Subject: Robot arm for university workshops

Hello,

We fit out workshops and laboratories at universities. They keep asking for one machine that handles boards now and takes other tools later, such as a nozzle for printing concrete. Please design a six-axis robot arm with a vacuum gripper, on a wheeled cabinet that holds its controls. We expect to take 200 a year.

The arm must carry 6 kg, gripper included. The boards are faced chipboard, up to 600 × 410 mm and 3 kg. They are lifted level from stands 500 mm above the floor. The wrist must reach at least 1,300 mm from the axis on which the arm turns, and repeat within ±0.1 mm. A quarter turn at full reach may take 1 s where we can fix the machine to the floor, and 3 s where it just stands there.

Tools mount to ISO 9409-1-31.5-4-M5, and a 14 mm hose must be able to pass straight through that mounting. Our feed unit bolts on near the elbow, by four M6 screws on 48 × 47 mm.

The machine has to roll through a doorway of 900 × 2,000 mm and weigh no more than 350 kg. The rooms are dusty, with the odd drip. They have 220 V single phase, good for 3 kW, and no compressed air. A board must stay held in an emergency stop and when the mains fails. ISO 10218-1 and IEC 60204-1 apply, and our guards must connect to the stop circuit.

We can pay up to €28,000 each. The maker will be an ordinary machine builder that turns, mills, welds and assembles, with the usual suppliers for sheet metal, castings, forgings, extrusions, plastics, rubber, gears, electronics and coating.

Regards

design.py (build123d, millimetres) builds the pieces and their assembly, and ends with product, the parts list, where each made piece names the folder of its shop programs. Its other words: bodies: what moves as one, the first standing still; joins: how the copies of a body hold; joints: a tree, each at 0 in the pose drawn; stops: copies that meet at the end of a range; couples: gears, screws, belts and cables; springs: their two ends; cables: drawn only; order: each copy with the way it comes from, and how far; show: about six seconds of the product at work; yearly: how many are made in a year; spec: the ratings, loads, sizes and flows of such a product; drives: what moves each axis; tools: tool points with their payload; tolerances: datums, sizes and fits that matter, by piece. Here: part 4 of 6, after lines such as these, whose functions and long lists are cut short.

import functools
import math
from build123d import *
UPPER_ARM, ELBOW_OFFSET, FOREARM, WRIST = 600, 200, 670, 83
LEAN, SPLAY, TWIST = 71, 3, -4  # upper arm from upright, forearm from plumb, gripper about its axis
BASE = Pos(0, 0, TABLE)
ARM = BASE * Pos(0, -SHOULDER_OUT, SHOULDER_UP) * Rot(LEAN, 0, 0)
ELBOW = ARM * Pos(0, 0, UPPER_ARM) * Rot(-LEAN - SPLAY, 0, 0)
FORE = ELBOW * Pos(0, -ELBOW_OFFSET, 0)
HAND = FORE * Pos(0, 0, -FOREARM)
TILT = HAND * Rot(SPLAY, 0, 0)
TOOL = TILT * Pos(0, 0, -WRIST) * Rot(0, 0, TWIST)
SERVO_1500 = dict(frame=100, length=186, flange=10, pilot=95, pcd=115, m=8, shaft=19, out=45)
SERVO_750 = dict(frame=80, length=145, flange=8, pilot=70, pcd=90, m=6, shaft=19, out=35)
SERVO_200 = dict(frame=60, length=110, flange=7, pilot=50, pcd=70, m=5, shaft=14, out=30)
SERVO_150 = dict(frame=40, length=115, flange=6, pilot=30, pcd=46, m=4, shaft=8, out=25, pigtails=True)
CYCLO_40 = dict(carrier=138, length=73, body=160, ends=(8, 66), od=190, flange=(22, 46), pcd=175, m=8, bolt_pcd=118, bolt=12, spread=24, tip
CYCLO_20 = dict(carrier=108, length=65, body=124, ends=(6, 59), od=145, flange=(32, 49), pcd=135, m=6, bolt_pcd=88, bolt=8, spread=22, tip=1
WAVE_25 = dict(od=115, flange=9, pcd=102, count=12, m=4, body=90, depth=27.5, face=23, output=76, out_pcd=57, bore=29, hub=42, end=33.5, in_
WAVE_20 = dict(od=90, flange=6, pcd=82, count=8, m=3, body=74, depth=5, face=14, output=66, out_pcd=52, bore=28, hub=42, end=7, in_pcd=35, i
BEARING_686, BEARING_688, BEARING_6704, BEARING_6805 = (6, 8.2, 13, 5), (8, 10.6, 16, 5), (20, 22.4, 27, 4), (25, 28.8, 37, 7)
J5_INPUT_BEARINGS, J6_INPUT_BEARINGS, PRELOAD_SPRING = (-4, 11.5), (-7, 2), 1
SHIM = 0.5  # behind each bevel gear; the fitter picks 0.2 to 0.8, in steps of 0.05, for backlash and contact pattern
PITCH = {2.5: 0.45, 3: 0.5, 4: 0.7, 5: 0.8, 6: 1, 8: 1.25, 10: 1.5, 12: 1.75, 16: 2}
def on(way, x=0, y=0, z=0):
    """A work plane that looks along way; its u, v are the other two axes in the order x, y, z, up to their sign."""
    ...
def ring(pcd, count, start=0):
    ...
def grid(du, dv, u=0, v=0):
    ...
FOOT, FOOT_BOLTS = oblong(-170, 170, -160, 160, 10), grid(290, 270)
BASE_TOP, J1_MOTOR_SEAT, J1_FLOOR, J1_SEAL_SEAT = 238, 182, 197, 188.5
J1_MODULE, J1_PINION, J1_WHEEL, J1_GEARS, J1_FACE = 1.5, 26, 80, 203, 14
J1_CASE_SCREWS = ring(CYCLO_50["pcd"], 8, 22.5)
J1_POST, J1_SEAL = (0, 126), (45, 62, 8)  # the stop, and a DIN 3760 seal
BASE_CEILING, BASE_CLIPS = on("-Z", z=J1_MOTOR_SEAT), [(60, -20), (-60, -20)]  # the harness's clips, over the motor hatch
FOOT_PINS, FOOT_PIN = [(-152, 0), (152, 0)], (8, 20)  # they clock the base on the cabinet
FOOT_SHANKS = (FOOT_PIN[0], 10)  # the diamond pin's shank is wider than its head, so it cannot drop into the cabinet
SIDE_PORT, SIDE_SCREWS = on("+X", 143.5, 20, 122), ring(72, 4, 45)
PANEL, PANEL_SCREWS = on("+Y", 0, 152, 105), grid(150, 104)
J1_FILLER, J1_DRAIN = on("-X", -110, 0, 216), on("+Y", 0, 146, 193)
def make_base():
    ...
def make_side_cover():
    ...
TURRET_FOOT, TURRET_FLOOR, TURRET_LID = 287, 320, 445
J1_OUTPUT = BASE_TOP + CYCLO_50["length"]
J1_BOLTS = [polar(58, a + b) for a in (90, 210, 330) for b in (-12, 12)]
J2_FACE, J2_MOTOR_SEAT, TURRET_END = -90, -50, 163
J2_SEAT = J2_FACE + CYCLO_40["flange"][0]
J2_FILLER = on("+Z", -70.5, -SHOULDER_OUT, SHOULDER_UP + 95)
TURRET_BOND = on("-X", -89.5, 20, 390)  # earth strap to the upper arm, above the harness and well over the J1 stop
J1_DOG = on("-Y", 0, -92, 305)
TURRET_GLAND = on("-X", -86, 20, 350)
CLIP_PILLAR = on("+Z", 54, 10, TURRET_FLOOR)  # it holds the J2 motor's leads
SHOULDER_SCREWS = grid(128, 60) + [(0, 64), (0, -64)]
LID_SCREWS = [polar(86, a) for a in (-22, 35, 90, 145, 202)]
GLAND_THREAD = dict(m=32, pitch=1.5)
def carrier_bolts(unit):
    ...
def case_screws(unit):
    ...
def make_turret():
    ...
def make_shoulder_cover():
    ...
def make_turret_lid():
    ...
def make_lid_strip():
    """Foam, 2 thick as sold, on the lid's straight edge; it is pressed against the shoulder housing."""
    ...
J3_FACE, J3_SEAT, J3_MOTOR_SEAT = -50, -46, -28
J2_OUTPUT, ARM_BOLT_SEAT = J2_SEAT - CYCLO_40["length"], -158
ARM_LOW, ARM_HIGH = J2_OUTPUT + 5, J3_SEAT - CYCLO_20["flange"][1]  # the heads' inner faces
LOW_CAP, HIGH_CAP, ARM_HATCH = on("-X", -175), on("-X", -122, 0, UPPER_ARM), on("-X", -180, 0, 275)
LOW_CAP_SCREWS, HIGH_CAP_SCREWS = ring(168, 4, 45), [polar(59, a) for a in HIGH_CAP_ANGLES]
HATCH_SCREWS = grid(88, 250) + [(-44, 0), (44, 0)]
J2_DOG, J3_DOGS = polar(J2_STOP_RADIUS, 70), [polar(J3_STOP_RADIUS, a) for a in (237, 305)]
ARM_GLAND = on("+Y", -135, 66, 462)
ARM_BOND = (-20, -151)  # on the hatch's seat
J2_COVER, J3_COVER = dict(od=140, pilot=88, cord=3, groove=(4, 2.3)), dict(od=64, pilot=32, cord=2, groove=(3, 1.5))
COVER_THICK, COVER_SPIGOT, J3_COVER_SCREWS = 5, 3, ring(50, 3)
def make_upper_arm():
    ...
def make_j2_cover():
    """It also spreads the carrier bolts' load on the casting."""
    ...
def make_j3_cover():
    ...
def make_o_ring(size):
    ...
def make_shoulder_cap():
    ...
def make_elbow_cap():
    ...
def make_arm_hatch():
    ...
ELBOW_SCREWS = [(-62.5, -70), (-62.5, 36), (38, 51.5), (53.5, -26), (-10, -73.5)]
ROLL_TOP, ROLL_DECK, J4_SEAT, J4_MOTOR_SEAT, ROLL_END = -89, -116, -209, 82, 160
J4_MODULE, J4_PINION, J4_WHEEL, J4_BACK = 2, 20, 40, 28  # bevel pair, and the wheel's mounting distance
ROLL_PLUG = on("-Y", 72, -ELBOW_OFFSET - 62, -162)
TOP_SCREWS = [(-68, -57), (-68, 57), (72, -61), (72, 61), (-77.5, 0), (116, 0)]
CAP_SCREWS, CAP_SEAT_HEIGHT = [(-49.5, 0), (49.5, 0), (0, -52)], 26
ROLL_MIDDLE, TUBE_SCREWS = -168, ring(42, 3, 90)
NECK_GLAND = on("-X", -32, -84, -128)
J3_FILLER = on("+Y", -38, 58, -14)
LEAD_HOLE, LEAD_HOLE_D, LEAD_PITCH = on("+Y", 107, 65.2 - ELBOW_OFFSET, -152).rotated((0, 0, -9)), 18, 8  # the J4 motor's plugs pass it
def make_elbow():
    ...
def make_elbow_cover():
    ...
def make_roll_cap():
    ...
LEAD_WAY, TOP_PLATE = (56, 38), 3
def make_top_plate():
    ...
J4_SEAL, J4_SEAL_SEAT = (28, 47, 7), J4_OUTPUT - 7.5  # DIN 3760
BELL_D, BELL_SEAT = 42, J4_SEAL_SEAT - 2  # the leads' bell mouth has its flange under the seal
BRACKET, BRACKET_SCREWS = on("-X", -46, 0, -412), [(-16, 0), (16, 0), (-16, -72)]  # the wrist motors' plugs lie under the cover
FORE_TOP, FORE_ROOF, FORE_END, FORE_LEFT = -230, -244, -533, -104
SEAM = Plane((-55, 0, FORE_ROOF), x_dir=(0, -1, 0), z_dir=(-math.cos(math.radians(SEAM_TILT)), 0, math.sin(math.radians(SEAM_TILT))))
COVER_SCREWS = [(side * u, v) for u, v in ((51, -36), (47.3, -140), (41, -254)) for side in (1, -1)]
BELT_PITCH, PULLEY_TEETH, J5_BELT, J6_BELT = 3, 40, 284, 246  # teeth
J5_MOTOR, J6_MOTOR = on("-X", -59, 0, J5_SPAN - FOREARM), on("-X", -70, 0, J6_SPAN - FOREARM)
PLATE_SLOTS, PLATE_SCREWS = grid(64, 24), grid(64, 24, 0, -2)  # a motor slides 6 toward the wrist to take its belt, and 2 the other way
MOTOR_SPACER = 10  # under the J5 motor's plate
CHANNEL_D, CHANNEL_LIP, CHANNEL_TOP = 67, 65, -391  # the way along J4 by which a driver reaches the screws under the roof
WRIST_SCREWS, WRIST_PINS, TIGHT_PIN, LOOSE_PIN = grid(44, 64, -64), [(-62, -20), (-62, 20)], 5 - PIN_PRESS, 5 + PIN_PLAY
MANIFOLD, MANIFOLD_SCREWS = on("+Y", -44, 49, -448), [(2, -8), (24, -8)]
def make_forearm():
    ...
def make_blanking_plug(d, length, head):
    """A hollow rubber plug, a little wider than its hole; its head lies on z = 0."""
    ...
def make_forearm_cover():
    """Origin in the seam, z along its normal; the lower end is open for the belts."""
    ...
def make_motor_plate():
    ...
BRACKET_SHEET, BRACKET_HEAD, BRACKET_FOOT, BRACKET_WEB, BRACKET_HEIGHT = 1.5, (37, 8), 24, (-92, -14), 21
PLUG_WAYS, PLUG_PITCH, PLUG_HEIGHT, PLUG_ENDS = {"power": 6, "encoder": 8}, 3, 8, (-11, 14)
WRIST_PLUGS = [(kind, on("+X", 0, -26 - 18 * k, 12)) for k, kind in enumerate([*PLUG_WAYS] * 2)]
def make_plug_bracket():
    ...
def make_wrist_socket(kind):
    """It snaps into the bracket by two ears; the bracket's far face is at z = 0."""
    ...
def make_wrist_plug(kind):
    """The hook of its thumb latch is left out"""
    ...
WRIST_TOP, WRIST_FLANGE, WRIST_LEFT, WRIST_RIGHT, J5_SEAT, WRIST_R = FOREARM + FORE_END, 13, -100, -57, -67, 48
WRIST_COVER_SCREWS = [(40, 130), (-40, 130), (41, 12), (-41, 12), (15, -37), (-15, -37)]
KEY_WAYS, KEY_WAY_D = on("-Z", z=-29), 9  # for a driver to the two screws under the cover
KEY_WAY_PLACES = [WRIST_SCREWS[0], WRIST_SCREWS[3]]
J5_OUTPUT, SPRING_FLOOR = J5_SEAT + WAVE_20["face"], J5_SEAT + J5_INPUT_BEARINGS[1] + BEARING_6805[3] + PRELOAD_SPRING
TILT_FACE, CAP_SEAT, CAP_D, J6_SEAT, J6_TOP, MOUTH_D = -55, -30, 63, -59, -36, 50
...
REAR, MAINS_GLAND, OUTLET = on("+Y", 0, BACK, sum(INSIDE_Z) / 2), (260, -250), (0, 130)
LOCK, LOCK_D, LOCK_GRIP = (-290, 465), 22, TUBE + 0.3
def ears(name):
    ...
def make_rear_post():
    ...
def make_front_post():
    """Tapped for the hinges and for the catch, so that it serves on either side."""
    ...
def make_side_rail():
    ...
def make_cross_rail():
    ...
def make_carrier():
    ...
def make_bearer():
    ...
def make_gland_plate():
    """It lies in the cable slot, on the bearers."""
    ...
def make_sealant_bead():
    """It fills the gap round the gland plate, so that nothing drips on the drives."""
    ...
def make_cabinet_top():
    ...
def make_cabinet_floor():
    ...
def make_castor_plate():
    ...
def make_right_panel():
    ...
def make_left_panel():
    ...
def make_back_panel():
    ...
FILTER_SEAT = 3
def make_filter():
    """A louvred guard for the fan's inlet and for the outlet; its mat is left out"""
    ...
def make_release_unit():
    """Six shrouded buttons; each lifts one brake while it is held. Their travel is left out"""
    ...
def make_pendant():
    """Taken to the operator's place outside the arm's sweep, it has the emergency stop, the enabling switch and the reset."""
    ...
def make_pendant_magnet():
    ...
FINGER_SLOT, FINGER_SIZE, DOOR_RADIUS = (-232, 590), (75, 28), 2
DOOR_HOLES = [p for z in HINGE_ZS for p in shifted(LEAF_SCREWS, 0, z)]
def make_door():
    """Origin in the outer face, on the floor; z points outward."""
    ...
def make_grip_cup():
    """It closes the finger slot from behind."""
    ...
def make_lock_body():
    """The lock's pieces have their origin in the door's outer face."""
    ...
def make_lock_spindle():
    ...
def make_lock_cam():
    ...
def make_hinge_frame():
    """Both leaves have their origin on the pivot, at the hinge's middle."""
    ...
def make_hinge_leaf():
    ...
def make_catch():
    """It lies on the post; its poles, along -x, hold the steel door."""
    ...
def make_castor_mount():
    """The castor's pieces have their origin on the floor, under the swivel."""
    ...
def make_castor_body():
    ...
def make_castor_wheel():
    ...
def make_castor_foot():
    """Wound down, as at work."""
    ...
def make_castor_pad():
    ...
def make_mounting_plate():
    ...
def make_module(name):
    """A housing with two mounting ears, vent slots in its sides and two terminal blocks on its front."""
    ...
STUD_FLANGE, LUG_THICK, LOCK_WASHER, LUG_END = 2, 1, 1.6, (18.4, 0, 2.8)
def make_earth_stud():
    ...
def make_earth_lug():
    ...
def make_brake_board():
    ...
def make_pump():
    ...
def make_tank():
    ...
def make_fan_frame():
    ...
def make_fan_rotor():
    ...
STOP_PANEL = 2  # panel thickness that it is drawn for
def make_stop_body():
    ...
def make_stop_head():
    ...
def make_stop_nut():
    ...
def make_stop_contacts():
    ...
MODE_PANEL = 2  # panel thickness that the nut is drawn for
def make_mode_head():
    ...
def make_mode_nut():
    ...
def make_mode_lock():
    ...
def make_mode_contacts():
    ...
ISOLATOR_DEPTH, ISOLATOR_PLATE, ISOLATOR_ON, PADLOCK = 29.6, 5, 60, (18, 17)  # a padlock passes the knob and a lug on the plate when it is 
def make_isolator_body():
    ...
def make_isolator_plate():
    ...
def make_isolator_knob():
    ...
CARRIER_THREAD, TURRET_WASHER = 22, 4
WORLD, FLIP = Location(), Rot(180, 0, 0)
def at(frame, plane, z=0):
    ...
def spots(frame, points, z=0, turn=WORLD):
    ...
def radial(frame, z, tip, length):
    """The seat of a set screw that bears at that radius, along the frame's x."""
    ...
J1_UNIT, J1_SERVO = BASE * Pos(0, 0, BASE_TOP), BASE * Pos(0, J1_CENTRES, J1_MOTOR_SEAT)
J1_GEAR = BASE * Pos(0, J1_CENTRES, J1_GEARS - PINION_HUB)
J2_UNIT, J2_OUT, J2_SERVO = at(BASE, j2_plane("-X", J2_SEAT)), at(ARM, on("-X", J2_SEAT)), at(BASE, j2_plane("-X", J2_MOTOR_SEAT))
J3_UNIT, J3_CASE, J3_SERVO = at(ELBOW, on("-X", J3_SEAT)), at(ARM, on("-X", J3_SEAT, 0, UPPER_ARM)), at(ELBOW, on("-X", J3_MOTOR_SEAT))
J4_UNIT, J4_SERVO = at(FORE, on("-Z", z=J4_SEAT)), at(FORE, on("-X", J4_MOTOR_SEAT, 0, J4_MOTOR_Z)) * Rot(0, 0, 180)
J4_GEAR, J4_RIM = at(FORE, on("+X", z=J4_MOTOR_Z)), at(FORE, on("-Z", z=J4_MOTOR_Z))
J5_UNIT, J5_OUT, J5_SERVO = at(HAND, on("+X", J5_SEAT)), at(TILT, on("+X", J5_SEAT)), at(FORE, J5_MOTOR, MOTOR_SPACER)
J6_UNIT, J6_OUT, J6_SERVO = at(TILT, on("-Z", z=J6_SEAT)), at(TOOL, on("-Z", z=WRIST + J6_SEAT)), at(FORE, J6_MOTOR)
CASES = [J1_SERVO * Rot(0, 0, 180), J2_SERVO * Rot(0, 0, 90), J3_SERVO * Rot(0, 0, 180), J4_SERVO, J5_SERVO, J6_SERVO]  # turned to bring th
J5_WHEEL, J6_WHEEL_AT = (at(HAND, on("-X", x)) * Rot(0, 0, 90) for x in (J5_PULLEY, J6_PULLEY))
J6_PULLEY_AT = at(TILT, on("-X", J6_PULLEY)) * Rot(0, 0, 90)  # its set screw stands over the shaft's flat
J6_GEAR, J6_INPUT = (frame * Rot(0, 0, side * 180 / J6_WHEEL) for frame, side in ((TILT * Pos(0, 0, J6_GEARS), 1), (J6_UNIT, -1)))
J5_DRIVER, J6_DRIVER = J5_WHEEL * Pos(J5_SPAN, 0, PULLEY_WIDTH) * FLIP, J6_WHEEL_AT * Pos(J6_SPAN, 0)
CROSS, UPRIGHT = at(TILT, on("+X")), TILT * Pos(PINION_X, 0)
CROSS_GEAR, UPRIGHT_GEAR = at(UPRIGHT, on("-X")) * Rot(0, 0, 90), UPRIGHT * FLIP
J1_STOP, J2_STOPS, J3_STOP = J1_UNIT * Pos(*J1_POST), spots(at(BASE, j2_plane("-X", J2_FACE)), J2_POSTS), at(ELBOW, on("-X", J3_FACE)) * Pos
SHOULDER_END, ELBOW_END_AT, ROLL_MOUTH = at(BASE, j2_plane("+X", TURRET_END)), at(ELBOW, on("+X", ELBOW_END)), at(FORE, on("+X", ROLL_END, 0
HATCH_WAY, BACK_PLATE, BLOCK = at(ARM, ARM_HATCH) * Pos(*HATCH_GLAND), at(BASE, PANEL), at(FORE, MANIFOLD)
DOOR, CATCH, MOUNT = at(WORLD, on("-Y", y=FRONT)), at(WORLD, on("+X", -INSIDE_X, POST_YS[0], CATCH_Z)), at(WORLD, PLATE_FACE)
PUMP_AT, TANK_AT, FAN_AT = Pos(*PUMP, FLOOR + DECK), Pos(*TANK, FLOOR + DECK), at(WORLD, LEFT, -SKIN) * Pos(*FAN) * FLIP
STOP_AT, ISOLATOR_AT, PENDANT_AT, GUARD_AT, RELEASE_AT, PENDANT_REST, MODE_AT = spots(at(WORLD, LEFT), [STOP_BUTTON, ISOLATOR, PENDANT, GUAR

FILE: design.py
POWER_AT, ENCODER_AT = spots(BACK_PLATE, [POWER_SOCKET, ENCODER_SOCKET], PANEL_THICK)
BATTERY_AT, LOCK_AT, OUTLET_AT = BACK_PLATE * Pos(*BATTERY_PLACE) * FLIP, DOOR * Pos(*LOCK), at(WORLD, REAR, SKIN) * Pos(*OUTLET)
J2_COVER_AT, J3_COVER_AT = at(ARM, on("-X", ARM_BOLT_SEAT)), J3_UNIT * Pos(0, 0, CYCLO_20["length"])
BONDS = [frame * Rot(0, 0, 180) for frame in (at(BASE, TURRET_BOND), at(ARM, ARM_HATCH) * Pos(*ARM_BOND))]
EARTHS = [Pos(*FRAME_EARTH, FLOOR + DECK) * Rot(0, 0, 90), DOOR * Pos(*DOOR_EARTH, -SKIN) * FLIP * Rot(0, 0, 180), BACK_PLATE * Pos(*BASE_EARTH, PANEL_THICK)]
GREASE_PORTS = [at(BASE, J1_FILLER), at(BASE, J1_DRAIN), at(ELBOW, ROLL_PLUG), at(BASE, J2_FILLER), J2_COVER_AT * Pos(0, 0, COVER_THICK), at(ELBOW, J3_FILLER), J3_COVER_AT * Pos(0, 0, COVER_THICK)]
J2_DOG_AT, J3_DOGS_AT = at(ARM, on("+X", ARM_LOW)) * Pos(*J2_DOG), spots(at(ARM, on("+X", ARM_HIGH, 0, UPPER_ARM)), J3_DOGS)
ON_PIN = Pos(0, 0, PIN_LENGTH - 0.5 - BUFFER_LENGTH)

PLUG_BRACKET, PILLAR_AT = at(FORE, BRACKET), at(BASE, CLIP_PILLAR)
POWER_CLIP_AT, SIGNAL_CLIP_AT = (at(BASE, BASE_CEILING) * Pos(u, v) * Rot(0, 0, 180 * (u > 0)) for u, v in BASE_CLIPS)
TURRET_CLIP = PILLAR_AT * Pos(0, 0, PILLAR_L) * Rot(0, 0, 45)
WRIST_CLIPS = [PLUG_BRACKET * Pos(u, v, BRACKET_SHEET) * Rot(0, 0, 180 * (u > 0)) for u, v in BRACKET_SCREWS[:2]]
STEMS = grid(2 * STEM_X, 2 * STEM_Y)

PLACES = {
    "Castor plate": spots(WORLD, CASTORS, CASTOR_TOP),
    **dict.fromkeys(("Castor mount", "Castor body", "Castor wheel", "Castor foot", "Castor pad"), spots(WORLD, CASTORS)),
    "Front post": [Pos(POST_X, POST_YS[0], FLOOR), Pos(-POST_X, POST_YS[0], FLOOR) * Rot(0, 0, 180)],
    "Rear post": [Pos(x, POST_YS[1], FLOOR) for x in (POST_X, -POST_X)],
    "Side rail": [at(WORLD, on("+Y", x, INSIDE_Y[0], z)) for z in RAIL_ZS for x in (POST_X, -POST_X)],
    "Cross rail": [at(WORLD, on("+X", -INSIDE_X, y, z)) for z in RAIL_ZS for y in (FRONT_RAIL_Y, POST_YS[1])],
    "Carrier": [at(WORLD, on("+X", -INSIDE_X, INSIDE_Y[1], z)) for z in CARRIER_ZS],
    "Bearer": [at(WORLD, on("+Y", x, BEARER_START, RAIL_ZS[1])) for x in BEARER_XS],
    **dict.fromkeys(("Hinge frame leaf", "Hinge door leaf"), [Pos(*PIVOT, z) for z in HINGE_ZS]),
    "Brake board standoff": spots(MOUNT * Pos(*BRAKE_PLACE), BRAKE_HOLES),
    "Battery board standoff": spots(BATTERY_AT, BATTERY_HOLES),
    "Fan nut": spots(FAN_AT, FAN_SCREWS, 25),
    "Air filter": [at(WORLD, LEFT) * Pos(*FAN), OUTLET_AT],
    "Panel nut": spots(OUTLET_AT, FAN_SCREWS, -SKIN, FLIP) + spots(RELEASE_AT, RELEASE_SCREWS, -SKIN, FLIP),
    **{name: spots(BASE, [place], -FOOT_PIN[1] / 2) for name, place in zip(("Foot pin", "Diamond pin"), FOOT_PINS)},
    "Turret washer": spots(BASE, J1_BOLTS, TURRET_FLOOR),
    "Pendant socket nut": spots(at(WORLD, LEFT), PENDANT_SCREWS, -SKIN, FLIP),
    **{name: spots(WORLD, places, UNDER_TOP + GLAND_SHEET) for name, (_, places) in TRUNK_GLANDS.items()},
    **{f"{name} nut": spots(WORLD, places, UNDER_TOP, FLIP) for name, (_, places) in TRUNK_GLANDS.items()},
    **{name: [stud * Pos(0, 0, z) for stud in EARTHS] for name, z in (("Earth stud", 0), ("Earth lug", STUD_FLANGE), ("Earth lock washer", STUD_FLANGE + LUG_THICK), ("Earth nut", STUD_FLANGE + LUG_THICK + LOCK_WASHER))},
    "Bond lug": BONDS,
    "Bond lock washer": [bond * Pos(0, 0, LUG_THICK) for bond in BONDS],
    "Plug ring": GREASE_PORTS,
    "Grease plug": [port * Pos(0, 0, PLUG_RING) for port in GREASE_PORTS],
    "Key way plug": spots(at(HAND, KEY_WAYS), KEY_WAY_PLACES),
    "Stop stud": [*J2_STOPS, J3_STOP],
    "Elbow stop": J3_DOGS_AT,
    "Stop pad": [J1_STOP * Pos(0, 0, POST_LENGTH), *(pin * ON_PIN for pin in J3_DOGS_AT)],
    **dict.fromkeys(("Lead clip", "Lead clip liner"), [under_bundle(seat, LEAD_CLIP) for seat in (TURRET_CLIP, *WRIST_CLIPS)]),
    **{f"Wrist {kind} {half}": [at(PLUG_BRACKET, seat) for sort, seat in WRIST_PLUGS if sort == kind] for kind in PLUG_WAYS for half in ("socket", "plug")},
    **dict.fromkeys(("J5 input bearing inner ring", "J5 input bearing outer ring"), [J5_UNIT * Pos(0, 0, z) for z in J5_INPUT_BEARINGS]),
    **dict.fromkeys(("J6 input bearing inner ring", "J6 input bearing outer ring"), [J6_UNIT * Pos(0, 0, z) for z in J6_INPUT_BEARINGS]),
    "Harness gland": [at(BASE, TURRET_GLAND), HATCH_WAY * Pos(0, 0, 3), at(ARM, ARM_GLAND), at(ELBOW, NECK_GLAND)],
    "Motor plate": [J5_SERVO, J6_SERVO],
    "Motor spacer": spots(at(FORE, J5_MOTOR), PLATE_SCREWS),
    "Motor pulley": [J5_DRIVER, J6_DRIVER],
    "Wrist pin": spots(at(FORE, on("-Z", z=FORE_END)), WRIST_PINS, -6),
    **dict.fromkeys(("Pinion bearing inner ring", "Pinion bearing outer ring"), [UPRIGHT * Pos(0, 0, z) for z in BEARINGS_Z]),
    "Gripper bar": [at(TOOL, on("+X", -BAR_LENGTH / 2, y, -SHEET - BAR / 2)) for y in (-STEM_Y, STEM_Y)],
    "Lug": [TOOL * Pos(x, y, LUG_UNDER) * Rot(0, 0, 180 * (x < 0)) for x, y in STEMS],
    **dict.fromkeys(("Stem guide", "Stem rod"), spots(TOOL, STEMS)),
    "Stem spring": spots(TOOL, STEMS, SPRING_SEAT),
    "Stem nut": spots(TOOL, STEMS, LUG_TOP),
    **dict.fromkeys(("Cup back", "Suction cup"), spots(TOOL, STEMS, CUP_TOP)),
    **dict.fromkeys(("Stem fitting", "Stem fitting collar"), spots(TOOL, STEMS, ROD_TOP)),
    **dict.fromkeys(("Manifold fitting", "Manifold fitting collar"), [*(at(BLOCK, end) for end in MANIFOLD_ENDS), *spots(BLOCK, MANIFOLD_PORTS, MANIFOLD_SIZE[2])]),
}


def motor_screws(servo, size):
    return spots(servo, ring(size["pcd"], 4, 45), -size["flange"], FLIP)


CAP, BUTTON, SUNK, SET = "ISO4762", "ISO7380", "ISO10642", "ISO4026"
# standard, thread, length, seats; reducer and motor screws are class 12.9
SCREWS = {
    "Castor screw": (CAP, 6, 10, [seat for castor in PLACES["Castor mount"] for seat in spots(castor, CASTOR_SCREWS, CASTOR_TOP - 4, FLIP)]),
    "Mounting plate screw": (CAP, 6, 12, spots(MOUNT, PLATE_BOLTS)),
    "Gland plate screw": (BUTTON, 4, 8, spots(WORLD, GLAND_SCREWS, UNDER_TOP + GLAND_SHEET)),
    "Isolator screw": (BUTTON, 4, 16, spots(ISOLATOR_AT, ISOLATOR_SCREWS, ISOLATOR_PLATE)),
    "Pendant socket screw": (CAP, 3, 10, spots(at(WORLD, LEFT), PENDANT_SCREWS, SOCKET_FLANGE)),
    "Unit screw": (BUTTON, 4, 6, spots(MOUNT, [p for name in MODULES for p in ears(name)], 2)),
    "Brake board screw": (CAP, 3, 6, spots(MOUNT * Pos(*BRAKE_PLACE), BRAKE_HOLES, STANDOFF + PCB)),
    "Pump screw, thread lock": (BUTTON, 4, 8, spots(PUMP_AT, PUMP_SCREWS, 2) + spots(TANK_AT, PUMP_SCREWS, 2)),
    "Fan screw": (BUTTON, 4, 35, spots(FAN_AT, FAN_SCREWS, -SKIN - FILTER_SEAT, FLIP)),
    "Panel screw": (BUTTON, 4, 10, spots(OUTLET_AT, FAN_SCREWS, FILTER_SEAT) + spots(RELEASE_AT, RELEASE_SCREWS, 3)),
    "Hinge screw, thread lock": (BUTTON, 4, 6, spots(at(WORLD, on("-X", INSIDE_X - 2, POST_YS[0])), [(0, z + dz) for z in HINGE_ZS for dz in POST_SCREWS])),
    "Door screw, thread lock": (BUTTON, 4, 6, spots(DOOR, DOOR_HOLES)),
    "Catch screw": (BUTTON, 4, 8, spots(CATCH, [(0, v) for v in CATCH_SCREWS], 3)),
    "Foot bolt": (CAP, 12, 35, spots(BASE, FOOT_BOLTS, 23)),
    "Side cover screw": (CAP, 5, 16, spots(at(BASE, SIDE_PORT), SIDE_SCREWS, 8)),
    "Connector plate screw": (CAP, 5, 12, spots(BACK_PLATE, PANEL_SCREWS, PANEL_THICK)),
    "Socket screw": (CAP, 3, 8, spots(ENCODER_AT, socket_screws(ENCODER_SHELL), SOCKET_FLANGE)),
    "Power socket screw": (CAP, 4, 8, spots(POWER_AT, socket_screws(POWER_SHELL), SOCKET_FLANGE)),
    "Battery board screw": (CAP, 3, 6, spots(BATTERY_AT, BATTERY_HOLES, STANDOFF + PCB)),
    "J1 motor screw": (CAP, 6, 16, motor_screws(J1_SERVO, SERVO_750)),
    "J1 pinion set screw, thread lock": (SET, 5, 5, radial(J1_GEAR, J1_SET_SCREW, 12, 5)),
    "Centre gear screw, thread lock": (CAP, 5, 20, spots(BASE, J1_GEAR_SCREWS, J1_GEARS, FLIP)),
    "J1 case screw": (CAP, 8, 45, spots(J1_UNIT, J1_CASE_SCREWS, J1_SCREW_SEAT)),
    "J1 tube screw, thread lock": (CAP, 4, 12, spots(BASE, J1_TUBE_SCREWS, J1_OUTPUT + TUBE_FLANGE)),
    "Turret bolt": (CAP, 10, 50, spots(BASE, J1_BOLTS, TURRET_FLOOR + TURRET_WASHER)),
    "Bond screw": (CAP, 6, 12, [bond * Pos(0, 0, LUG_THICK + LOCK_WASHER) for bond in BONDS]),
    "Clip screw, thread lock": (BUTTON, 5, 10, [clip * Pos(0, 0, CLIP_LEGS) for clip in (POWER_CLIP_AT, SIGNAL_CLIP_AT, TURRET_CLIP, *WRIST_CLIPS)] + spots(PLUG_BRACKET, BRACKET_SCREWS[2:], BRACKET_SHEET)),
    "Turret lid screw, thread lock": (BUTTON, 4, 10, spots(BASE, LID_SCREWS, TURRET_LID + 3)),
    "Shoulder cover screw": (CAP, 4, 10, spots(SHOULDER_END, SHOULDER_SCREWS, 3)),
    "J2 motor screw": (CAP, 8, 25, motor_screws(J2_SERVO, SERVO_1500)),
    "J2 input screw, thread lock": (CAP, SHAFT_THREAD, 50, [J2_UNIT * Pos(0, 0, CYCLO_40["length"] - INPUT_SEAT)]),
    "J2 carrier bolt": (CAP, 12, 40, spots(J2_COVER_AT, carrier_bolts(CYCLO_40), COVER_THICK)),
    "J2 case screw": (CAP, 8, 40, spots(J2_UNIT, case_screws(CYCLO_40), CYCLO_40["flange"][1])),
    "Shoulder cap screw": (CAP, 4, 10, spots(at(ARM, LOW_CAP), LOW_CAP_SCREWS, 3)),
    "Hatch screw, thread lock": (BUTTON, 4, 10, spots(at(ARM, ARM_HATCH), HATCH_SCREWS, 3)),
    "Elbow cap screw": (CAP, 4, 10, spots(at(ARM, HIGH_CAP), HIGH_CAP_SCREWS, 3)),
    "J3 case screw": (CAP, 6, 30, spots(J3_CASE, case_screws(CYCLO_20), CYCLO_20["flange"][0], FLIP)),
    "J3 carrier bolt": (CAP, 8, 80, spots(J3_UNIT, carrier_bolts(CYCLO_20), CYCLO_20["length"])),
    "J3 input screw, thread lock": (CAP, SHAFT_THREAD, 50, [J3_UNIT * Pos(0, 0, CYCLO_20["length"] - INPUT_SEAT)]),
    "J3 cover screw": (CAP, 4, 12, spots(J3_COVER_AT, J3_COVER_SCREWS, COVER_THICK)),
    "J3 motor screw": (CAP, 6, 20, motor_screws(J3_SERVO, SERVO_750)),
    "Elbow cover screw": (BUTTON, 4, 10, spots(ELBOW_END_AT, ELBOW_SCREWS, 3)),
    "J4 ring screw": (CAP, 4, 20, spots(J4_UNIT, wave_screws(WAVE_25), J4_RING_SEAT)),
    "J4 wheel screw, thread lock": (CAP, 3, 12, spots(J4_RIM, input_screws(WAVE_25), J4_WEB, FLIP)),
    "J4 pinion set screw, thread lock": (SET, 4, 5, radial(J4_GEAR, J4_SET_SCREW, 9, 5)),
    "J4 motor screw": (CAP, 5, 16, motor_screws(J4_SERVO, SERVO_200)),
    "J4 tube screw, thread lock": (CAP, 3, 12, spots(FORE, TUBE_SCREWS, ROLL_DECK + TUBE_FLANGE)),
    "Roll cap screw": (CAP, 4, 35, spots(ROLL_MOUTH, CAP_SCREWS, CAP_SEAT_HEIGHT)),
    "Top plate screw": (CAP, 4, 10, spots(FORE, TOP_SCREWS, ROLL_TOP + TOP_PLATE)),
    "Forearm screw": (CAP, 4, 20, spots(FORE, output_screws(WAVE_25), FORE_ROOF, FLIP)),
    "Forearm cover screw": (CAP, 4, 10, spots(at(FORE, SEAM), COVER_SCREWS, 3)),
    "Manifold screw": (CAP, 4, 25, spots(BLOCK, MANIFOLD_SCREWS, MANIFOLD_SIZE[2])),
    "Motor plate screw": (CAP, 4, 12, spots(J6_SERVO, PLATE_SCREWS, 4)),
    "Motor spacer screw": (CAP, 4, 25, spots(J5_SERVO, PLATE_SCREWS, 4)),
    "J5 motor screw": (CAP, 4, 10, motor_screws(J5_SERVO, SERVO_150)),
    "J6 motor screw": (CAP, 4, 10, motor_screws(J6_SERVO, SERVO_150)),
    "Motor pulley set screw, thread lock": (SET, 3, 6, [seat for pulley in PLACES["Motor pulley"] for seat in radial(pulley, -MOTOR_HUB / 2, 4 - FLAT, 6)]),
    "J5 pulley set screw, thread lock": (SET, 3, 5, radial(J5_WHEEL, PULLEY_WIDTH / 2, NOSE_D / 2 - FLAT, 5)),
    "J6 pulley set screw, thread lock": (SET, 3, 6, radial(J6_PULLEY_AT, PULLEY_WIDTH / 2, 4 - FLAT, 6)),
    "Bevel wheel set screw, thread lock": (SET, 3, 4, radial(CROSS_GEAR, BEVEL_SET_SCREW, 4 - FLAT, 4)),
    "Bevel pinion set screw, thread lock": (SET, 3, 3, radial(UPRIGHT_GEAR, BEVEL_PINION_SCREW, 3 - FLAT, 3)),
    "Spacer set screw, thread lock": (SET, 3, 6, [at(UPRIGHT, on("-X", -12.48, 0, SPACER_SCREW.origin.Z))]),
    "Wrist arm screw": (CAP, 6, 25, spots(at(FORE, on("-Z", z=FORE_END)), WRIST_SCREWS, WRIST_FLANGE)),
    "Wrist cover screw": (SUNK, 3, 8, spots(at(HAND, on("-X", WRIST_LEFT)), WRIST_COVER_SCREWS, 3)),
    "J5 case screw": (CAP, 3, 12, spots(J5_UNIT, WAVE_20_SCREWS, WAVE_20["flange"])),
    "Bearing housing screw, thread lock": (SUNK, 3, 6, spots(J5_UNIT, HOUSING_SCREWS, -WAVE_20["end"], FLIP)),
    "Tilting body screw": (CAP, 4, 20, spots(CROSS, TILT_SCREWS, CAP_SEAT - 9)),
    "Tilt cap screw": (SUNK, 3, 8, spots(CROSS, TILT_CAP_SCREWS, CAP_SEAT + 3)),
    "J6 wheel screw, thread lock": (SUNK, 3, 12, spots(J6_GEAR, input_screws(WAVE_20), 6)),
    "J6 ring screw": (CAP, 3, 16, spots(J6_UNIT, WAVE_20_SCREWS, J6_RING_SEAT)),
    "Tool flange screw": (SUNK, 4, 10, spots(TOOL, output_screws(WAVE_20), FLANGE_SEAT, FLIP)),
    "Gripper screw": (CAP, 5, 10, spots(TOOL, FLANGE_SCREWS, -SHEET, FLIP)),
}


def placed(name, piece):
    return [place * piece for place in PLACES[name]]


def screws(name):
    *size, seats = SCREWS[name]
    return [seat * make_screw(*size) for seat in seats]


if __name__ == "__main__":
    assembly = Compound(children=[
        Pos(0, 0, FLOOR) * make_cabinet_floor(),  # Cabinet floor-1
        *placed("Castor plate", make_castor_plate()),  # Castor plate
        *placed("Castor mount", make_castor_mount()),  # Castor mount
        *placed("Castor body", make_castor_body()),  # Castor body
        *placed("Castor wheel", make_castor_wheel()),  # Castor wheel
        *placed("Castor foot", make_castor_foot()),  # Castor foot
        *placed("Castor pad", make_castor_pad()),  # Castor pad
        *placed("Front post", make_front_post()),  # Front post
        *placed("Rear post", make_rear_post()),  # Rear post
        *placed("Side rail", make_side_rail()),  # Side rail
        *placed("Cross rail", make_cross_rail()),  # Cross rail
        *placed("Carrier", make_carrier()),  # Carrier
        *placed("Bearer", make_bearer()),  # Bearer
        Pos(0, 0, UNDER_TOP) * make_cabinet_top(),  # Cabinet top-1
        at(WORLD, RIGHT) * make_right_panel(),  # Right panel-1
        at(WORLD, LEFT) * make_left_panel(),  # Left panel-1
        at(WORLD, REAR) * make_back_panel(),  # Back panel-1
        DOOR * make_door(),  # Door-1
        *placed("Hinge frame leaf", make_hinge_frame()),  # Hinge frame leaf
        *placed("Hinge door leaf", make_hinge_leaf()),  # Hinge door leaf
        CATCH * make_catch(),  # Magnetic catch-1
        DOOR * Pos(*FINGER_SLOT, -SKIN) * make_grip_cup(),  # Grip cup-1
        LOCK_AT * make_lock_body(),  # Lock body-1
        LOCK_AT * make_lock_spindle(),  # Lock spindle-1
        LOCK_AT * make_lock_cam(),  # Lock cam-1
        LOCK_AT * Pos(0, 0, -SKIN) * FLIP * make_nut(LOCK_D, 27, 5),  # Lock nut-1
        at(WORLD, PLATE) * make_mounting_plate(),  # Mounting plate-1
        MOUNT * Pos(*MODULES["J1 drive"][3:]) * make_module("J1 drive"),  # J1 drive-1
        MOUNT * Pos(*MODULES["J2 drive"][3:]) * make_module("J2 drive"),  # J2 drive-1
        MOUNT * Pos(*MODULES["J3 drive"][3:]) * make_module("J3 drive"),  # J3 drive-1
        MOUNT * Pos(*MODULES["J4 drive"][3:]) * make_module("J4 drive"),  # J4 drive-1
        MOUNT * Pos(*MODULES["J5 drive"][3:]) * make_module("J5 drive"),  # J5 drive-1
        MOUNT * Pos(*MODULES["J6 drive"][3:]) * make_module("J6 drive"),  # J6 drive-1
        MOUNT * Pos(*MODULES["Controller"][3:]) * make_module("Controller"),  # Controller-1
        MOUNT * Pos(*MODULES["Braking resistor"][3:]) * make_module("Braking resistor"),  # Braking resistor-1
        MOUNT * Pos(*MODULES["Breaker"][3:]) * make_module("Breaker"),  # Breaker-1
        MOUNT * Pos(*MODULES["Mains filter"][3:]) * make_module("Mains filter"),  # Mains filter-1
        MOUNT * Pos(*MODULES["Contactor"][3:]) * make_module("Contactor"),  # Contactor-1
        MOUNT * Pos(*MODULES["Safety relay"][3:]) * make_module("Safety relay"),  # Safety relay-1
        MOUNT * Pos(*MODULES["Power supply"][3:]) * make_module("Power supply"),  # Power supply-1
        MOUNT * Pos(*MODULES["Terminal strip"][3:]) * make_module("Terminal strip"),  # Terminal strip-1
        MOUNT * Pos(*MODULES["Vacuum valve"][3:]) * make_module("Vacuum valve"),  # Vacuum valve-1
        MOUNT * Pos(*MODULES["Vacuum switch"][3:]) * make_module("Vacuum switch"),  # Vacuum switch-1
        MOUNT * Pos(*MODULES["Earth bar"][3:]) * make_module("Earth bar"),  # Earth bar-1
        *placed("Earth stud", make_earth_stud()),  # Earth stud
        *placed("Earth lug", make_earth_lug()),  # Earth lug
        *placed("Earth lock washer", make_washer(6.1, 11.8, LOCK_WASHER)),  # Earth lock washer
        *placed("Earth nut", make_nut(6, 10, 5.2)),  # Earth nut
        Pos(0, 0, UNDER_TOP) * make_gland_plate(),  # Gland plate-1
        Pos(0, 0, UNDER_TOP) * make_sealant_bead(),  # Sealant bead-1
        *placed("Power gland", make_gland(32)),  # Power gland
        *placed("Power gland nut", make_gland_nut(32)),  # Power gland nut
        *placed("Encoder gland", make_gland(20)),  # Encoder gland
        *placed("Encoder gland nut", make_gland_nut(20)),  # Encoder gland nut
        *placed("Small gland", make_gland(12)),  # Small gland
        *placed("Small gland nut", make_gland_nut(12)),  # Small gland nut
        *placed("Brake board standoff", make_standoff()),  # Brake board standoff
        MOUNT * Pos(*BRAKE_PLACE, STANDOFF) * make_brake_board(),  # Brake board-1
        PUMP_AT * make_pump(),  # Vacuum pump-1
        TANK_AT * make_tank(),  # Vacuum tank-1
        FAN_AT * make_fan_frame(),  # Fan frame-1
        FAN_AT * make_fan_rotor(),  # Fan rotor-1
        *placed("Fan nut", make_nut(4, 7, 3.2)),  # Fan nut
        *placed("Air filter", make_filter()),  # Air filter
        *placed("Panel nut", make_nut(4, 7, 3.2)),  # Panel nut
        RELEASE_AT * make_release_unit(),  # Brake release-1
        STOP_AT * make_stop_body(),  # Stop button body-1
        STOP_AT * make_stop_head(),  # Stop button head-1
        STOP_AT * Pos(0, 0, STOP_PANEL - SKIN) * make_stop_nut(),  # Stop button nut-1
        STOP_AT * make_stop_contacts(),  # Stop button contacts-1
        MODE_AT * make_mode_head(),  # Mode switch head-1
        MODE_AT * make_mode_lock(),  # Mode switch lock-1
        MODE_AT * Pos(0, 0, MODE_PANEL - SKIN) * make_mode_nut(),  # Mode switch nut-1
        MODE_AT * make_mode_contacts(),  # Mode switch contacts-1
        ISOLATOR_AT * make_isolator_body(),  # Isolator body-1
        ISOLATOR_AT * make_isolator_plate(),  # Isolator plate-1
        ISOLATOR_AT * Rot(0, 0, -ISOLATOR_ON) * make_isolator_knob(),  # Isolator knob-1
        PENDANT_AT * make_socket(PENDANT_SHELL),  # Pendant socket-1
        PENDANT_AT * make_plug(PENDANT_SHELL),  # Pendant plug-1
        PENDANT_REST * make_pendant(),  # Pendant-1
        PENDANT_REST * make_pendant_magnet(),  # Pendant magnet-1
        GUARD_AT * make_socket(GUARD_SHELL),  # Guard socket-1
        GUARD_AT * make_plug(GUARD_SHELL),  # Guard plug-1
        *placed("Pendant socket nut", make_nut(3, 5.5, 2.4)),  # Pendant socket nut
        at(WORLD, REAR, SKIN) * Pos(*MAINS_GLAND) * make_gland(20),  # Mains gland-1
        at(WORLD, REAR) * Pos(*MAINS_GLAND) * FLIP * make_gland_nut(20),  # Mains gland nut-1
        BASE * make_base(),  # Base-1
        *placed("Foot pin", make_pin(*FOOT_PIN)),  # Foot pin

        *placed("Diamond pin", make_diamond_pin(*FOOT_PIN, FOOT_SHANKS[1])),  # Diamond pin
        at(BASE, SIDE_PORT) * make_side_cover(),  # Side cover-1
        BACK_PLATE * make_connector_plate(),  # Connector plate-1
        ENCODER_AT * make_socket(ENCODER_SHELL),  # Base socket-1
        ENCODER_AT * make_plug(ENCODER_SHELL),  # Base plug-1
        POWER_AT * make_socket(POWER_SHELL),  # Power socket-1
        POWER_AT * make_plug(POWER_SHELL),  # Power plug-1
        BACK_PLATE * Pos(*AIR_PORT, PANEL_THICK) * make_bulkhead(),  # Vacuum bulkhead-1
        BACK_PLATE * Pos(*AIR_PORT) * FLIP * make_nut(14, 21, 7),  # Bulkhead nut-1
        *placed("Battery board standoff", make_standoff()),  # Battery board standoff
        BATTERY_AT * Pos(0, 0, STANDOFF) * make_battery_board(),  # Battery board-1
        CASES[0] * make_servo_case(SERVO_750),  # J1 motor case-1
        J1_SERVO * make_servo_rotor(SERVO_750),  # J1 motor rotor-1
        J1_GEAR * make_j1_pinion(),  # J1 pinion-1
        BASE * Pos(0, 0, J1_GEARS) * make_centre_gear(),  # Centre gear-1
        J1_UNIT * make_hollow_case(),  # J1 reducer case-1
        J1_UNIT * make_hollow_output(),  # J1 reducer output-1
        J1_UNIT * make_hollow_input(),  # J1 reducer input-1
        BASE * Pos(0, 0, J1_SEAL_SEAT) * make_shaft_seal(*J1_SEAL),  # J1 seal-1
        BASE * Pos(0, 0, J1_OUTPUT) * make_j1_tube(),  # J1 tube-1
        J1_STOP * make_stop_post(),  # Stop post-1
        *placed("Stop pad", make_buffer(SMALL_BUFFER)),  # Stop pad
        at(BASE, J1_DOG) * make_stop_dog(),  # Stop dog-1
        *placed("Stop stud", make_stop_stud()),  # Stop stud
        J2_DOG_AT * make_shoulder_stop(),  # Shoulder stop-1
        J2_DOG_AT * ON_PIN * make_buffer(LARGE_BUFFER),  # Stop sleeve-1
        *placed("Elbow stop", make_elbow_stop()),  # Elbow stop
        under_bundle(POWER_CLIP_AT, POWER_CLIP) * make_clip_band(POWER_CLIP),  # Power clip-1
        under_bundle(POWER_CLIP_AT, POWER_CLIP) * make_clip_liner(POWER_CLIP),  # Power clip liner-1
        under_bundle(SIGNAL_CLIP_AT, SIGNAL_CLIP) * make_clip_band(SIGNAL_CLIP),  # Signal clip-1
        under_bundle(SIGNAL_CLIP_AT, SIGNAL_CLIP) * make_clip_liner(SIGNAL_CLIP),  # Signal clip liner-1
        PILLAR_AT * make_clip_pillar(),  # Clip pillar-1
        *placed("Lead clip", make_clip_band(LEAD_CLIP)),  # Lead clip
        *placed("Lead clip liner", make_clip_liner(LEAD_CLIP)),  # Lead clip liner
        *placed("Harness gland", make_gland(GLAND_THREAD["m"])),  # Harness gland
        BASE * make_turret(),  # Turret-1
        *placed("Turret washer", make_washer(10.5, 21, TURRET_WASHER)),  # Turret washer
        *placed("Bond lug", make_earth_lug()),  # Bond lug
        *placed("Bond lock washer", make_washer(6.1, 11.8, LOCK_WASHER)),  # Bond lock washer
        BASE * Pos(0, 0, TURRET_LID) * make_turret_lid(),  # Turret lid-1
        BASE * Pos(0, 0, TURRET_LID) * make_lid_strip(),  # Lid strip-1
        SHOULDER_END * make_shoulder_cover(),  # Shoulder cover-1
        CASES[1] * make_servo_case(SERVO_1500),  # J2 motor case-1
        J2_SERVO * make_servo_rotor(SERVO_1500),  # J2 motor rotor-1
        J2_UNIT * make_cyclo_case(CYCLO_40),  # J2 reducer case-1
        J2_OUT * make_cyclo_carrier(CYCLO_40, CARRIER_THREAD),  # J2 reducer carrier-1
        J2_UNIT * make_cyclo_input(CYCLO_40, SERVO_1500, J2_MOTOR_SEAT - J2_SEAT),  # J2 reducer input-1
        ARM * make_upper_arm(),  # Upper arm-1
        J2_COVER_AT * make_j2_cover(),  # J2 cover-1
        J2_COVER_AT * Pos(0, 0, -J2_COVER["groove"][1] / 2) * make_o_ring(J2_COVER),  # J2 O-ring-1
        J3_COVER_AT * make_j3_cover(),  # J3 cover-1
        J3_COVER_AT * Pos(0, 0, -J3_COVER["groove"][1] / 2) * make_o_ring(J3_COVER),  # J3 O-ring-1
        at(ARM, LOW_CAP) * make_shoulder_cap(),  # Shoulder cap-1
        at(ARM, HIGH_CAP) * make_elbow_cap(),  # Elbow cap-1
        at(ARM, ARM_HATCH) * make_arm_hatch(),  # Arm hatch-1
        HATCH_WAY * FLIP * make_gland_nut(GLAND_THREAD["m"]),  # Hatch gland nut-1
        J3_CASE * make_cyclo_case(CYCLO_20),  # J3 reducer case-1
        J3_UNIT * make_cyclo_carrier(CYCLO_20),  # J3 reducer carrier-1
        J3_UNIT * make_cyclo_input(CYCLO_20, SERVO_750, J3_MOTOR_SEAT - J3_SEAT),  # J3 reducer input-1
        CASES[2] * make_servo_case(SERVO_750),  # J3 motor case-1
        J3_SERVO * make_servo_rotor(SERVO_750),  # J3 motor rotor-1
        ELBOW * make_elbow(),  # Elbow-1
        ELBOW_END_AT * make_elbow_cover(),  # Elbow cover-1
        ROLL_MOUTH * make_roll_cap(),  # Roll cap-1
        FORE * Pos(0, 0, ROLL_TOP) * make_top_plate(),  # Top plate-1
        FORE * Pos(*LEAD_WAY, ROLL_TOP + TOP_PLATE) * make_rubber_grommet_grommet(),  # Grommet-1
        at(ELBOW, LEAD_HOLE) * make_lead_bush(),  # Lead bush-1
        *placed("Grease plug", make_grease_plug()),  # Grease plug
        *placed("Plug ring", make_washer(10.2, 13.5, PLUG_RING)),  # Plug ring
        CASES[3] * make_servo_case(SERVO_200),  # J4 motor case-1
        J4_SERVO * make_servo_rotor(SERVO_200),  # J4 motor rotor-1
        J4_GEAR * make_j4_pinion(),  # J4 bevel pinion-1
        J4_RIM * make_j4_wheel(),  # J4 bevel wheel-1
        J4_GEAR * Pos(0, 0, J4_SHAFT_END - SHIM) * make_washer(6, 12, SHIM),  # J4 pinion shim-1
        J4_RIM * Pos(0, 0, J4_BACK - SHIM) * make_j4_shim(),  # J4 wheel shim-1
        J4_UNIT * make_wave_case(WAVE_25),  # J4 reducer case-1
        J4_UNIT * make_wave_output(WAVE_25),  # J4 reducer output-1
        J4_UNIT * make_wave_input(WAVE_25),  # J4 reducer input-1
        J4_UNIT * make_j4_ring(),  # J4 ring-1
        FORE * Pos(0, 0, ROLL_DECK) * make_j4_tube(),  # J4 tube-1
        FORE * make_forearm(),  # Forearm-1
        FORE * Pos(0, 0, J4_SEAL_SEAT) * make_shaft_seal(*J4_SEAL),  # J4 seal-1
        FORE * Pos(0, 0, BELL_SEAT) * make_bell_mouth(),  # Bell mouth-1
        PLUG_BRACKET * make_plug_bracket(),  # Plug bracket-1
        *placed("Wrist power socket", make_wrist_socket("power")),  # Wrist power socket
        *placed("Wrist power plug", make_wrist_plug("power")),  # Wrist power plug
        *placed("Wrist encoder socket", make_wrist_socket("encoder")),  # Wrist encoder socket
        *placed("Wrist encoder plug", make_wrist_plug("encoder")),  # Wrist encoder plug
        at(FORE, on("-Z", z=CHANNEL_TOP - 6)) * make_blanking_plug(CHANNEL_LIP, 7, CHANNEL_D - 0.6),  # Channel plug-1
        at(FORE, SEAM) * make_forearm_cover(),  # Forearm cover-1
        FORE * make_tie(),  # Cable tie-1
        BLOCK * make_manifold(),  # Manifold-1
        *placed("Manifold fitting", make_fitting()),  # Manifold fitting
        *placed("Manifold fitting collar", make_fitting_collar()),  # Manifold fitting collar
        *placed("Motor plate", make_motor_plate()),  # Motor plate
        *placed("Motor spacer", make_washer(4.2, 8, MOTOR_SPACER)),  # Motor spacer
        CASES[4] * make_servo_case(SERVO_150),  # J5 motor case-1
        J5_SERVO * make_servo_rotor(SERVO_150),  # J5 motor rotor-1
        CASES[5] * make_servo_case(SERVO_150),  # J6 motor case-1
        J6_SERVO * make_servo_rotor(SERVO_150),  # J6 motor rotor-1
        *placed("Motor pulley", make_pulley(SERVO_150["shaft"], 20, MOTOR_HUB)),  # Motor pulley
        J5_WHEEL * make_pulley(NOSE_D),  # J5 pulley-1
        J6_PULLEY_AT * make_pulley(8, 10.4, J5_BEARING - J6_PULLEY, SPLAY),  # J6 pulley-1
        J5_WHEEL * Pos(0, 0, PULLEY_WIDTH / 2) * make_belt(J5_BELT),  # J5 belt-1
        J6_WHEEL_AT * Pos(0, 0, PULLEY_WIDTH / 2) * make_belt(J6_BELT),  # J6 belt-1
        *placed("Wrist pin", make_pin(5, 12)),  # Wrist pin
        HAND * make_wrist_arm(),  # Wrist arm-1
        at(HAND, on("-X", WRIST_LEFT)) * make_wrist_cover(),  # Wrist cover-1
        *placed("Key way plug", make_blanking_plug(KEY_WAY_D, 6, 11.5)),  # Key way plug
        J5_UNIT * make_j5_case(),  # J5 reducer case-1
        J5_OUT * make_j5_output(),  # J5 reducer output-1
        J5_UNIT * make_j5_input(),  # J5 reducer input-1
        J5_UNIT * make_bearing_housing(),  # Bearing housing-1
        *placed("J5 input bearing inner ring", make_inner_ring(BEARING_6805)),  # J5 input bearing inner ring
        *placed("J5 input bearing outer ring", make_outer_ring(BEARING_6805)),  # J5 input bearing outer ring
        CROSS * Pos(0, 0, SPRING_FLOOR - PRELOAD_SPRING) * make_washer(32, 36.6, PRELOAD_SPRING),  # Wave washer-1
        TILT * make_tilting_body(),  # Tilting body-1
        CROSS * Pos(0, 0, CAP_SEAT) * make_tilt_cap(),  # Tilt cap-1
        TILT * Pos(0, 0, J6_TOP) * make_mouth(),  # Mouth-1
        at(TILT, WRIST_FILLER) * make_screw(SET, 8, 8),  # Wrist grease plug-1
        CROSS * make_cross_shaft(),  # Cross shaft-1
        CROSS * Pos(0, 0, J5_BEARING) * make_inner_ring(BEARING_688),  # Shaft bearing inner ring-1
        CROSS * Pos(0, 0, J5_BEARING) * make_outer_ring(BEARING_688),  # Shaft bearing outer ring-1
        CROSS * Pos(0, 0, J5_BEARING - J5_CIRCLIP["groove"]) * make_j5_circlip(),  # J5 circlip-1
        CROSS * Pos(0, 0, CAP_BEARING) * make_inner_ring(BEARING_686),  # Cap bearing inner ring-1
        CROSS * Pos(0, 0, CAP_BEARING) * make_outer_ring(BEARING_686),  # Cap bearing outer ring-1
        CROSS_GEAR * make_wrist_bevel_wheel(),  # Wrist bevel wheel-1
        UPRIGHT_GEAR * make_wrist_bevel_pinion(),  # Wrist bevel pinion-1
        CROSS_GEAR * Pos(0, 0, BEVEL_BACK) * make_washer(8, 14, SHIM),  # Wrist wheel shim-1
        UPRIGHT_GEAR * Pos(0, 0, BEVEL_PINION_BACK - SHIM) * make_washer(6.02, 8, SHIM),  # Wrist pinion shim-1
        UPRIGHT * make_pinion_shaft(),  # Pinion shaft-1
        *placed("Pinion bearing inner ring", make_inner_ring(BEARING_686)),  # Pinion bearing inner ring
        *placed("Pinion bearing outer ring", make_outer_ring(BEARING_686)),  # Pinion bearing outer ring
        UPRIGHT * Pos(0, 0, BEARINGS_Z[0] + 5) * make_bearing_spacer(),  # Bearing spacer-1
        J6_GEAR * make_j6_wheel(),  # J6 wheel-1
        J6_UNIT * make_wave_case(WAVE_20),  # J6 reducer case-1
        J6_OUT * make_wave_output(WAVE_20, J6_SEAL),  # J6 reducer output-1
        J6_OUT * Pos(0, 0, WAVE_20["face"]) * FLIP * make_shaft_seal(*J6_SEAL),  # J6 seal-1
        J6_INPUT * make_j6_input(),  # J6 reducer input-1
        *placed("J6 input bearing inner ring", make_inner_ring(BEARING_6704)),  # J6 input bearing inner ring
        *placed("J6 input bearing outer ring", make_outer_ring(BEARING_6704)),  # J6 input bearing outer ring
        TILT * Pos(0, 0, J6_SEAT - J6_INPUT_BEARINGS[1]) * make_input_spacer(),  # Input spacer-1
        TILT * Pos(0, 0, SNAP_RING_SEAT) * make_snap_ring(),  # Snap ring-1
        J6_UNIT * make_j6_ring(),  # J6 ring-1
        J6_UNIT * make_wrist_gasket(),  # Wrist gasket-1
        TOOL * make_tool_flange(),  # Tool flange-1
        TOOL * Pos(*FLANGE_PIN, -SHEET) * make_pin(5, 10),  # Tool pin-1
        TOOL * Pos(0, 0, -SHEET) * make_gripper_plate(),  # Gripper plate-1
        TOOL * make_centring_ring(),  # Centring ring-1
        *placed("Gripper bar", make_gripper_bar()),  # Gripper bar
        *placed("Lug", make_lug()),  # Lug
        *placed("Stem guide", make_stem_guide()),  # Stem guide
        *placed("Stem rod", make_stem_rod()),  # Stem rod
        *placed("Stem spring", make_stem_spring()),  # Stem spring
        *placed("Stem nut", make_nut(16, 24, 8)),  # Stem nut
        *placed("Cup back", make_cup_back()),  # Cup back
        *placed("Suction cup", make_cup()),  # Suction cup
        *placed("Stem fitting", make_fitting()),  # Stem fitting
        *placed("Stem fitting collar", make_fitting_collar()),  # Stem fitting collar
        TOOL * BOARD_PLACE * make_board(),  # Work board-1
        *screws("Castor screw"),  # Castor screw
        *screws("Mounting plate screw"),  # Mounting plate screw
        *screws("Gland plate screw"),  # Gland plate screw
        *screws("Isolator screw"),  # Isolator screw
        *screws("Pendant socket screw"),  # Pendant socket screw
        *screws("Unit screw"),  # Unit screw
        *screws("Brake board screw"),  # Brake board screw
        *screws("Pump screw, thread lock"),  # Pump screw, thread lock
        *screws("Fan screw"),  # Fan screw
        *screws("Panel screw"),  # Panel screw
        *screws("Hinge screw, thread lock"),  # Hinge screw, thread lock
        *screws("Door screw, thread lock"),  # Door screw, thread lock
        *screws("Catch screw"),  # Catch screw
        *screws("Foot bolt"),  # Foot bolt
        *screws("Side cover screw"),  # Side cover screw
        *screws("Connector plate screw"),  # Connector plate screw
        *screws("Socket screw"),  # Socket screw
        *screws("Power socket screw"),  # Power socket screw
        *screws("Battery board screw"),  # Battery board screw
        *screws("J1 motor screw"),  # J1 motor screw
        *screws("J1 pinion set screw, thread lock"),  # J1 pinion set screw, thread lock
        *screws("Centre gear screw, thread lock"),  # Centre gear screw, thread lock
        *screws("J1 case screw"),  # J1 case screw
        *screws("J1 tube screw, thread lock"),  # J1 tube screw, thread lock
        *screws("Turret bolt"),  # Turret bolt
        *screws("Bond screw"),  # Bond screw
        *screws("Clip screw, thread lock"),  # Clip screw, thread lock
        *screws("Turret lid screw, thread lock"),  # Turret lid screw, thread lock
        *screws("Shoulder cover screw"),  # Shoulder cover screw
        *screws("J2 motor screw"),  # J2 motor screw
        *screws("J2 input screw, thread lock"),  # J2 input screw, thread lock
        *screws("J2 carrier bolt"),  # J2 carrier bolt
        *screws("J2 case screw"),  # J2 case screw
        *screws("Shoulder cap screw"),  # Shoulder cap screw
        *screws("Hatch screw, thread lock"),  # Hatch screw, thread lock
        *screws("Elbow cap screw"),  # Elbow cap screw
        *screws("J3 case screw"),  # J3 case screw
        *screws("J3 carrier bolt"),  # J3 carrier bolt
        *screws("J3 input screw, thread lock"),  # J3 input screw, thread lock
        *screws("J3 cover screw"),  # J3 cover screw
        *screws("J3 motor screw"),  # J3 motor screw
        *screws("Elbow cover screw"),  # Elbow cover screw
        *screws("J4 ring screw"),  # J4 ring screw
        *screws("J4 wheel screw, thread lock"),  # J4 wheel screw, thread lock
        *screws("J4 pinion set screw, thread lock"),  # J4 pinion set screw, thread lock
        *screws("J4 motor screw"),  # J4 motor screw
        *screws("J4 tube screw, thread lock"),  # J4 tube screw, thread lock
        *screws("Roll cap screw"),  # Roll cap screw
        *screws("Top plate screw"),  # Top plate screw
        *screws("Forearm screw"),  # Forearm screw
        *screws("Forearm cover screw"),  # Forearm cover screw
        *screws("Manifold screw"),  # Manifold screw
        *screws("Motor plate screw"),  # Motor plate screw
        *screws("Motor spacer screw"),  # Motor spacer screw
        *screws("J5 motor screw"),  # J5 motor screw
        *screws("J6 motor screw"),  # J6 motor screw
        *screws("Motor pulley set screw, thread lock"),  # Motor pulley set screw, thread lock
        *screws("J5 pulley set screw, thread lock"),  # J5 pulley set screw, thread lock
        *screws("J6 pulley set screw, thread lock"),  # J6 pulley set screw, thread lock
        *screws("Bevel wheel set screw, thread lock"),  # Bevel wheel set screw, thread lock
        *screws("Bevel pinion set screw, thread lock"),  # Bevel pinion set screw, thread lock
        *screws("Spacer set screw, thread lock"),  # Spacer set screw, thread lock
        *screws("Wrist arm screw"),  # Wrist arm screw
        *screws("Wrist cover screw"),  # Wrist cover screw
        *screws("J5 case screw"),  # J5 case screw
        *screws("Bearing housing screw, thread lock"),  # Bearing housing screw, thread lock
        *screws("Tilting body screw"),  # Tilting body screw
        *screws("Tilt cap screw"),  # Tilt cap screw
        *screws("J6 wheel screw, thread lock"),  # J6 wheel screw, thread lock
        *screws("J6 ring screw"),  # J6 ring screw
        *screws("Tool flange screw"),  # Tool flange screw
        *screws("Gripper screw"),  # Gripper screw
    ])


# ======================================================================
# Product
# ======================================================================
def each(*names):
    """All copies of the pieces named; a copy's or a group's own name stands for itself."""
    count = lambda name: len(SCREWS[name][3] if name in SCREWS else PLACES.get(name, [WORLD]))
    return [copy for name in names for copy in ([name] if name[0] == "@" or name[-2] == "-" else [f"{name}-{k + 1}" for k in range(count(name))])]


def point(frame, *p):
    return [round(v, 3) for v in (frame * Pos(*p)).position]


def way(frame, *v):
    return [round(c, 6) for c in (frame * Pos(*v)).position - frame.position]


def made(folder, material, finish):
    return {"folder": folder, "material": material, "finish": finish}


def bought(name, finish, grams, material="steel", **more):
    return {"bought": name, "finish": finish, "material": material, "grams": grams, **more}


def tapped(points, m, low, high, pitch=None, male=False):
    return [{"male": male, "d": m, "pitch": pitch or PITCH[m], "from": [u, v, low], "to": [u, v, high]} for u, v in points]


def thread(m, low, high, pitch=None, male=False):
    return tapped([(0, 0)], m, low, high, pitch, male)


def cross_thread(m, z, start, end):
    return [{"male": False, "d": m, "pitch": PITCH[m], "from": [start, 0, z], "to": [end, 0, z]}]


def servo(joint, size, rating, grams):
    name = f"AC servo motor, {rating}, 3000 rpm, 220 V, with 17-bit absolute encoder and shaft seal" + ", 300 mm pigtails" * size.get("pigtails", False)
    end = thread(SHAFT_THREAD, size["out"] - 16, size["out"]) if size["shaft"] == 19 else []
    return {f"{joint} motor case": bought(name, "black paint", round(0.75 * grams), "aluminium"), f"{joint} motor rotor": bought(name, "steel", round(0.25 * grams), threads=end)}


def cyclo(joint, name, grams, threads=()):
    return {f"{joint} reducer {part}": bought(name, "blackened steel", g, threads=list(threads) * (part == "carrier")) for part, g in zip(("case", "carrier", "input"), grams)}
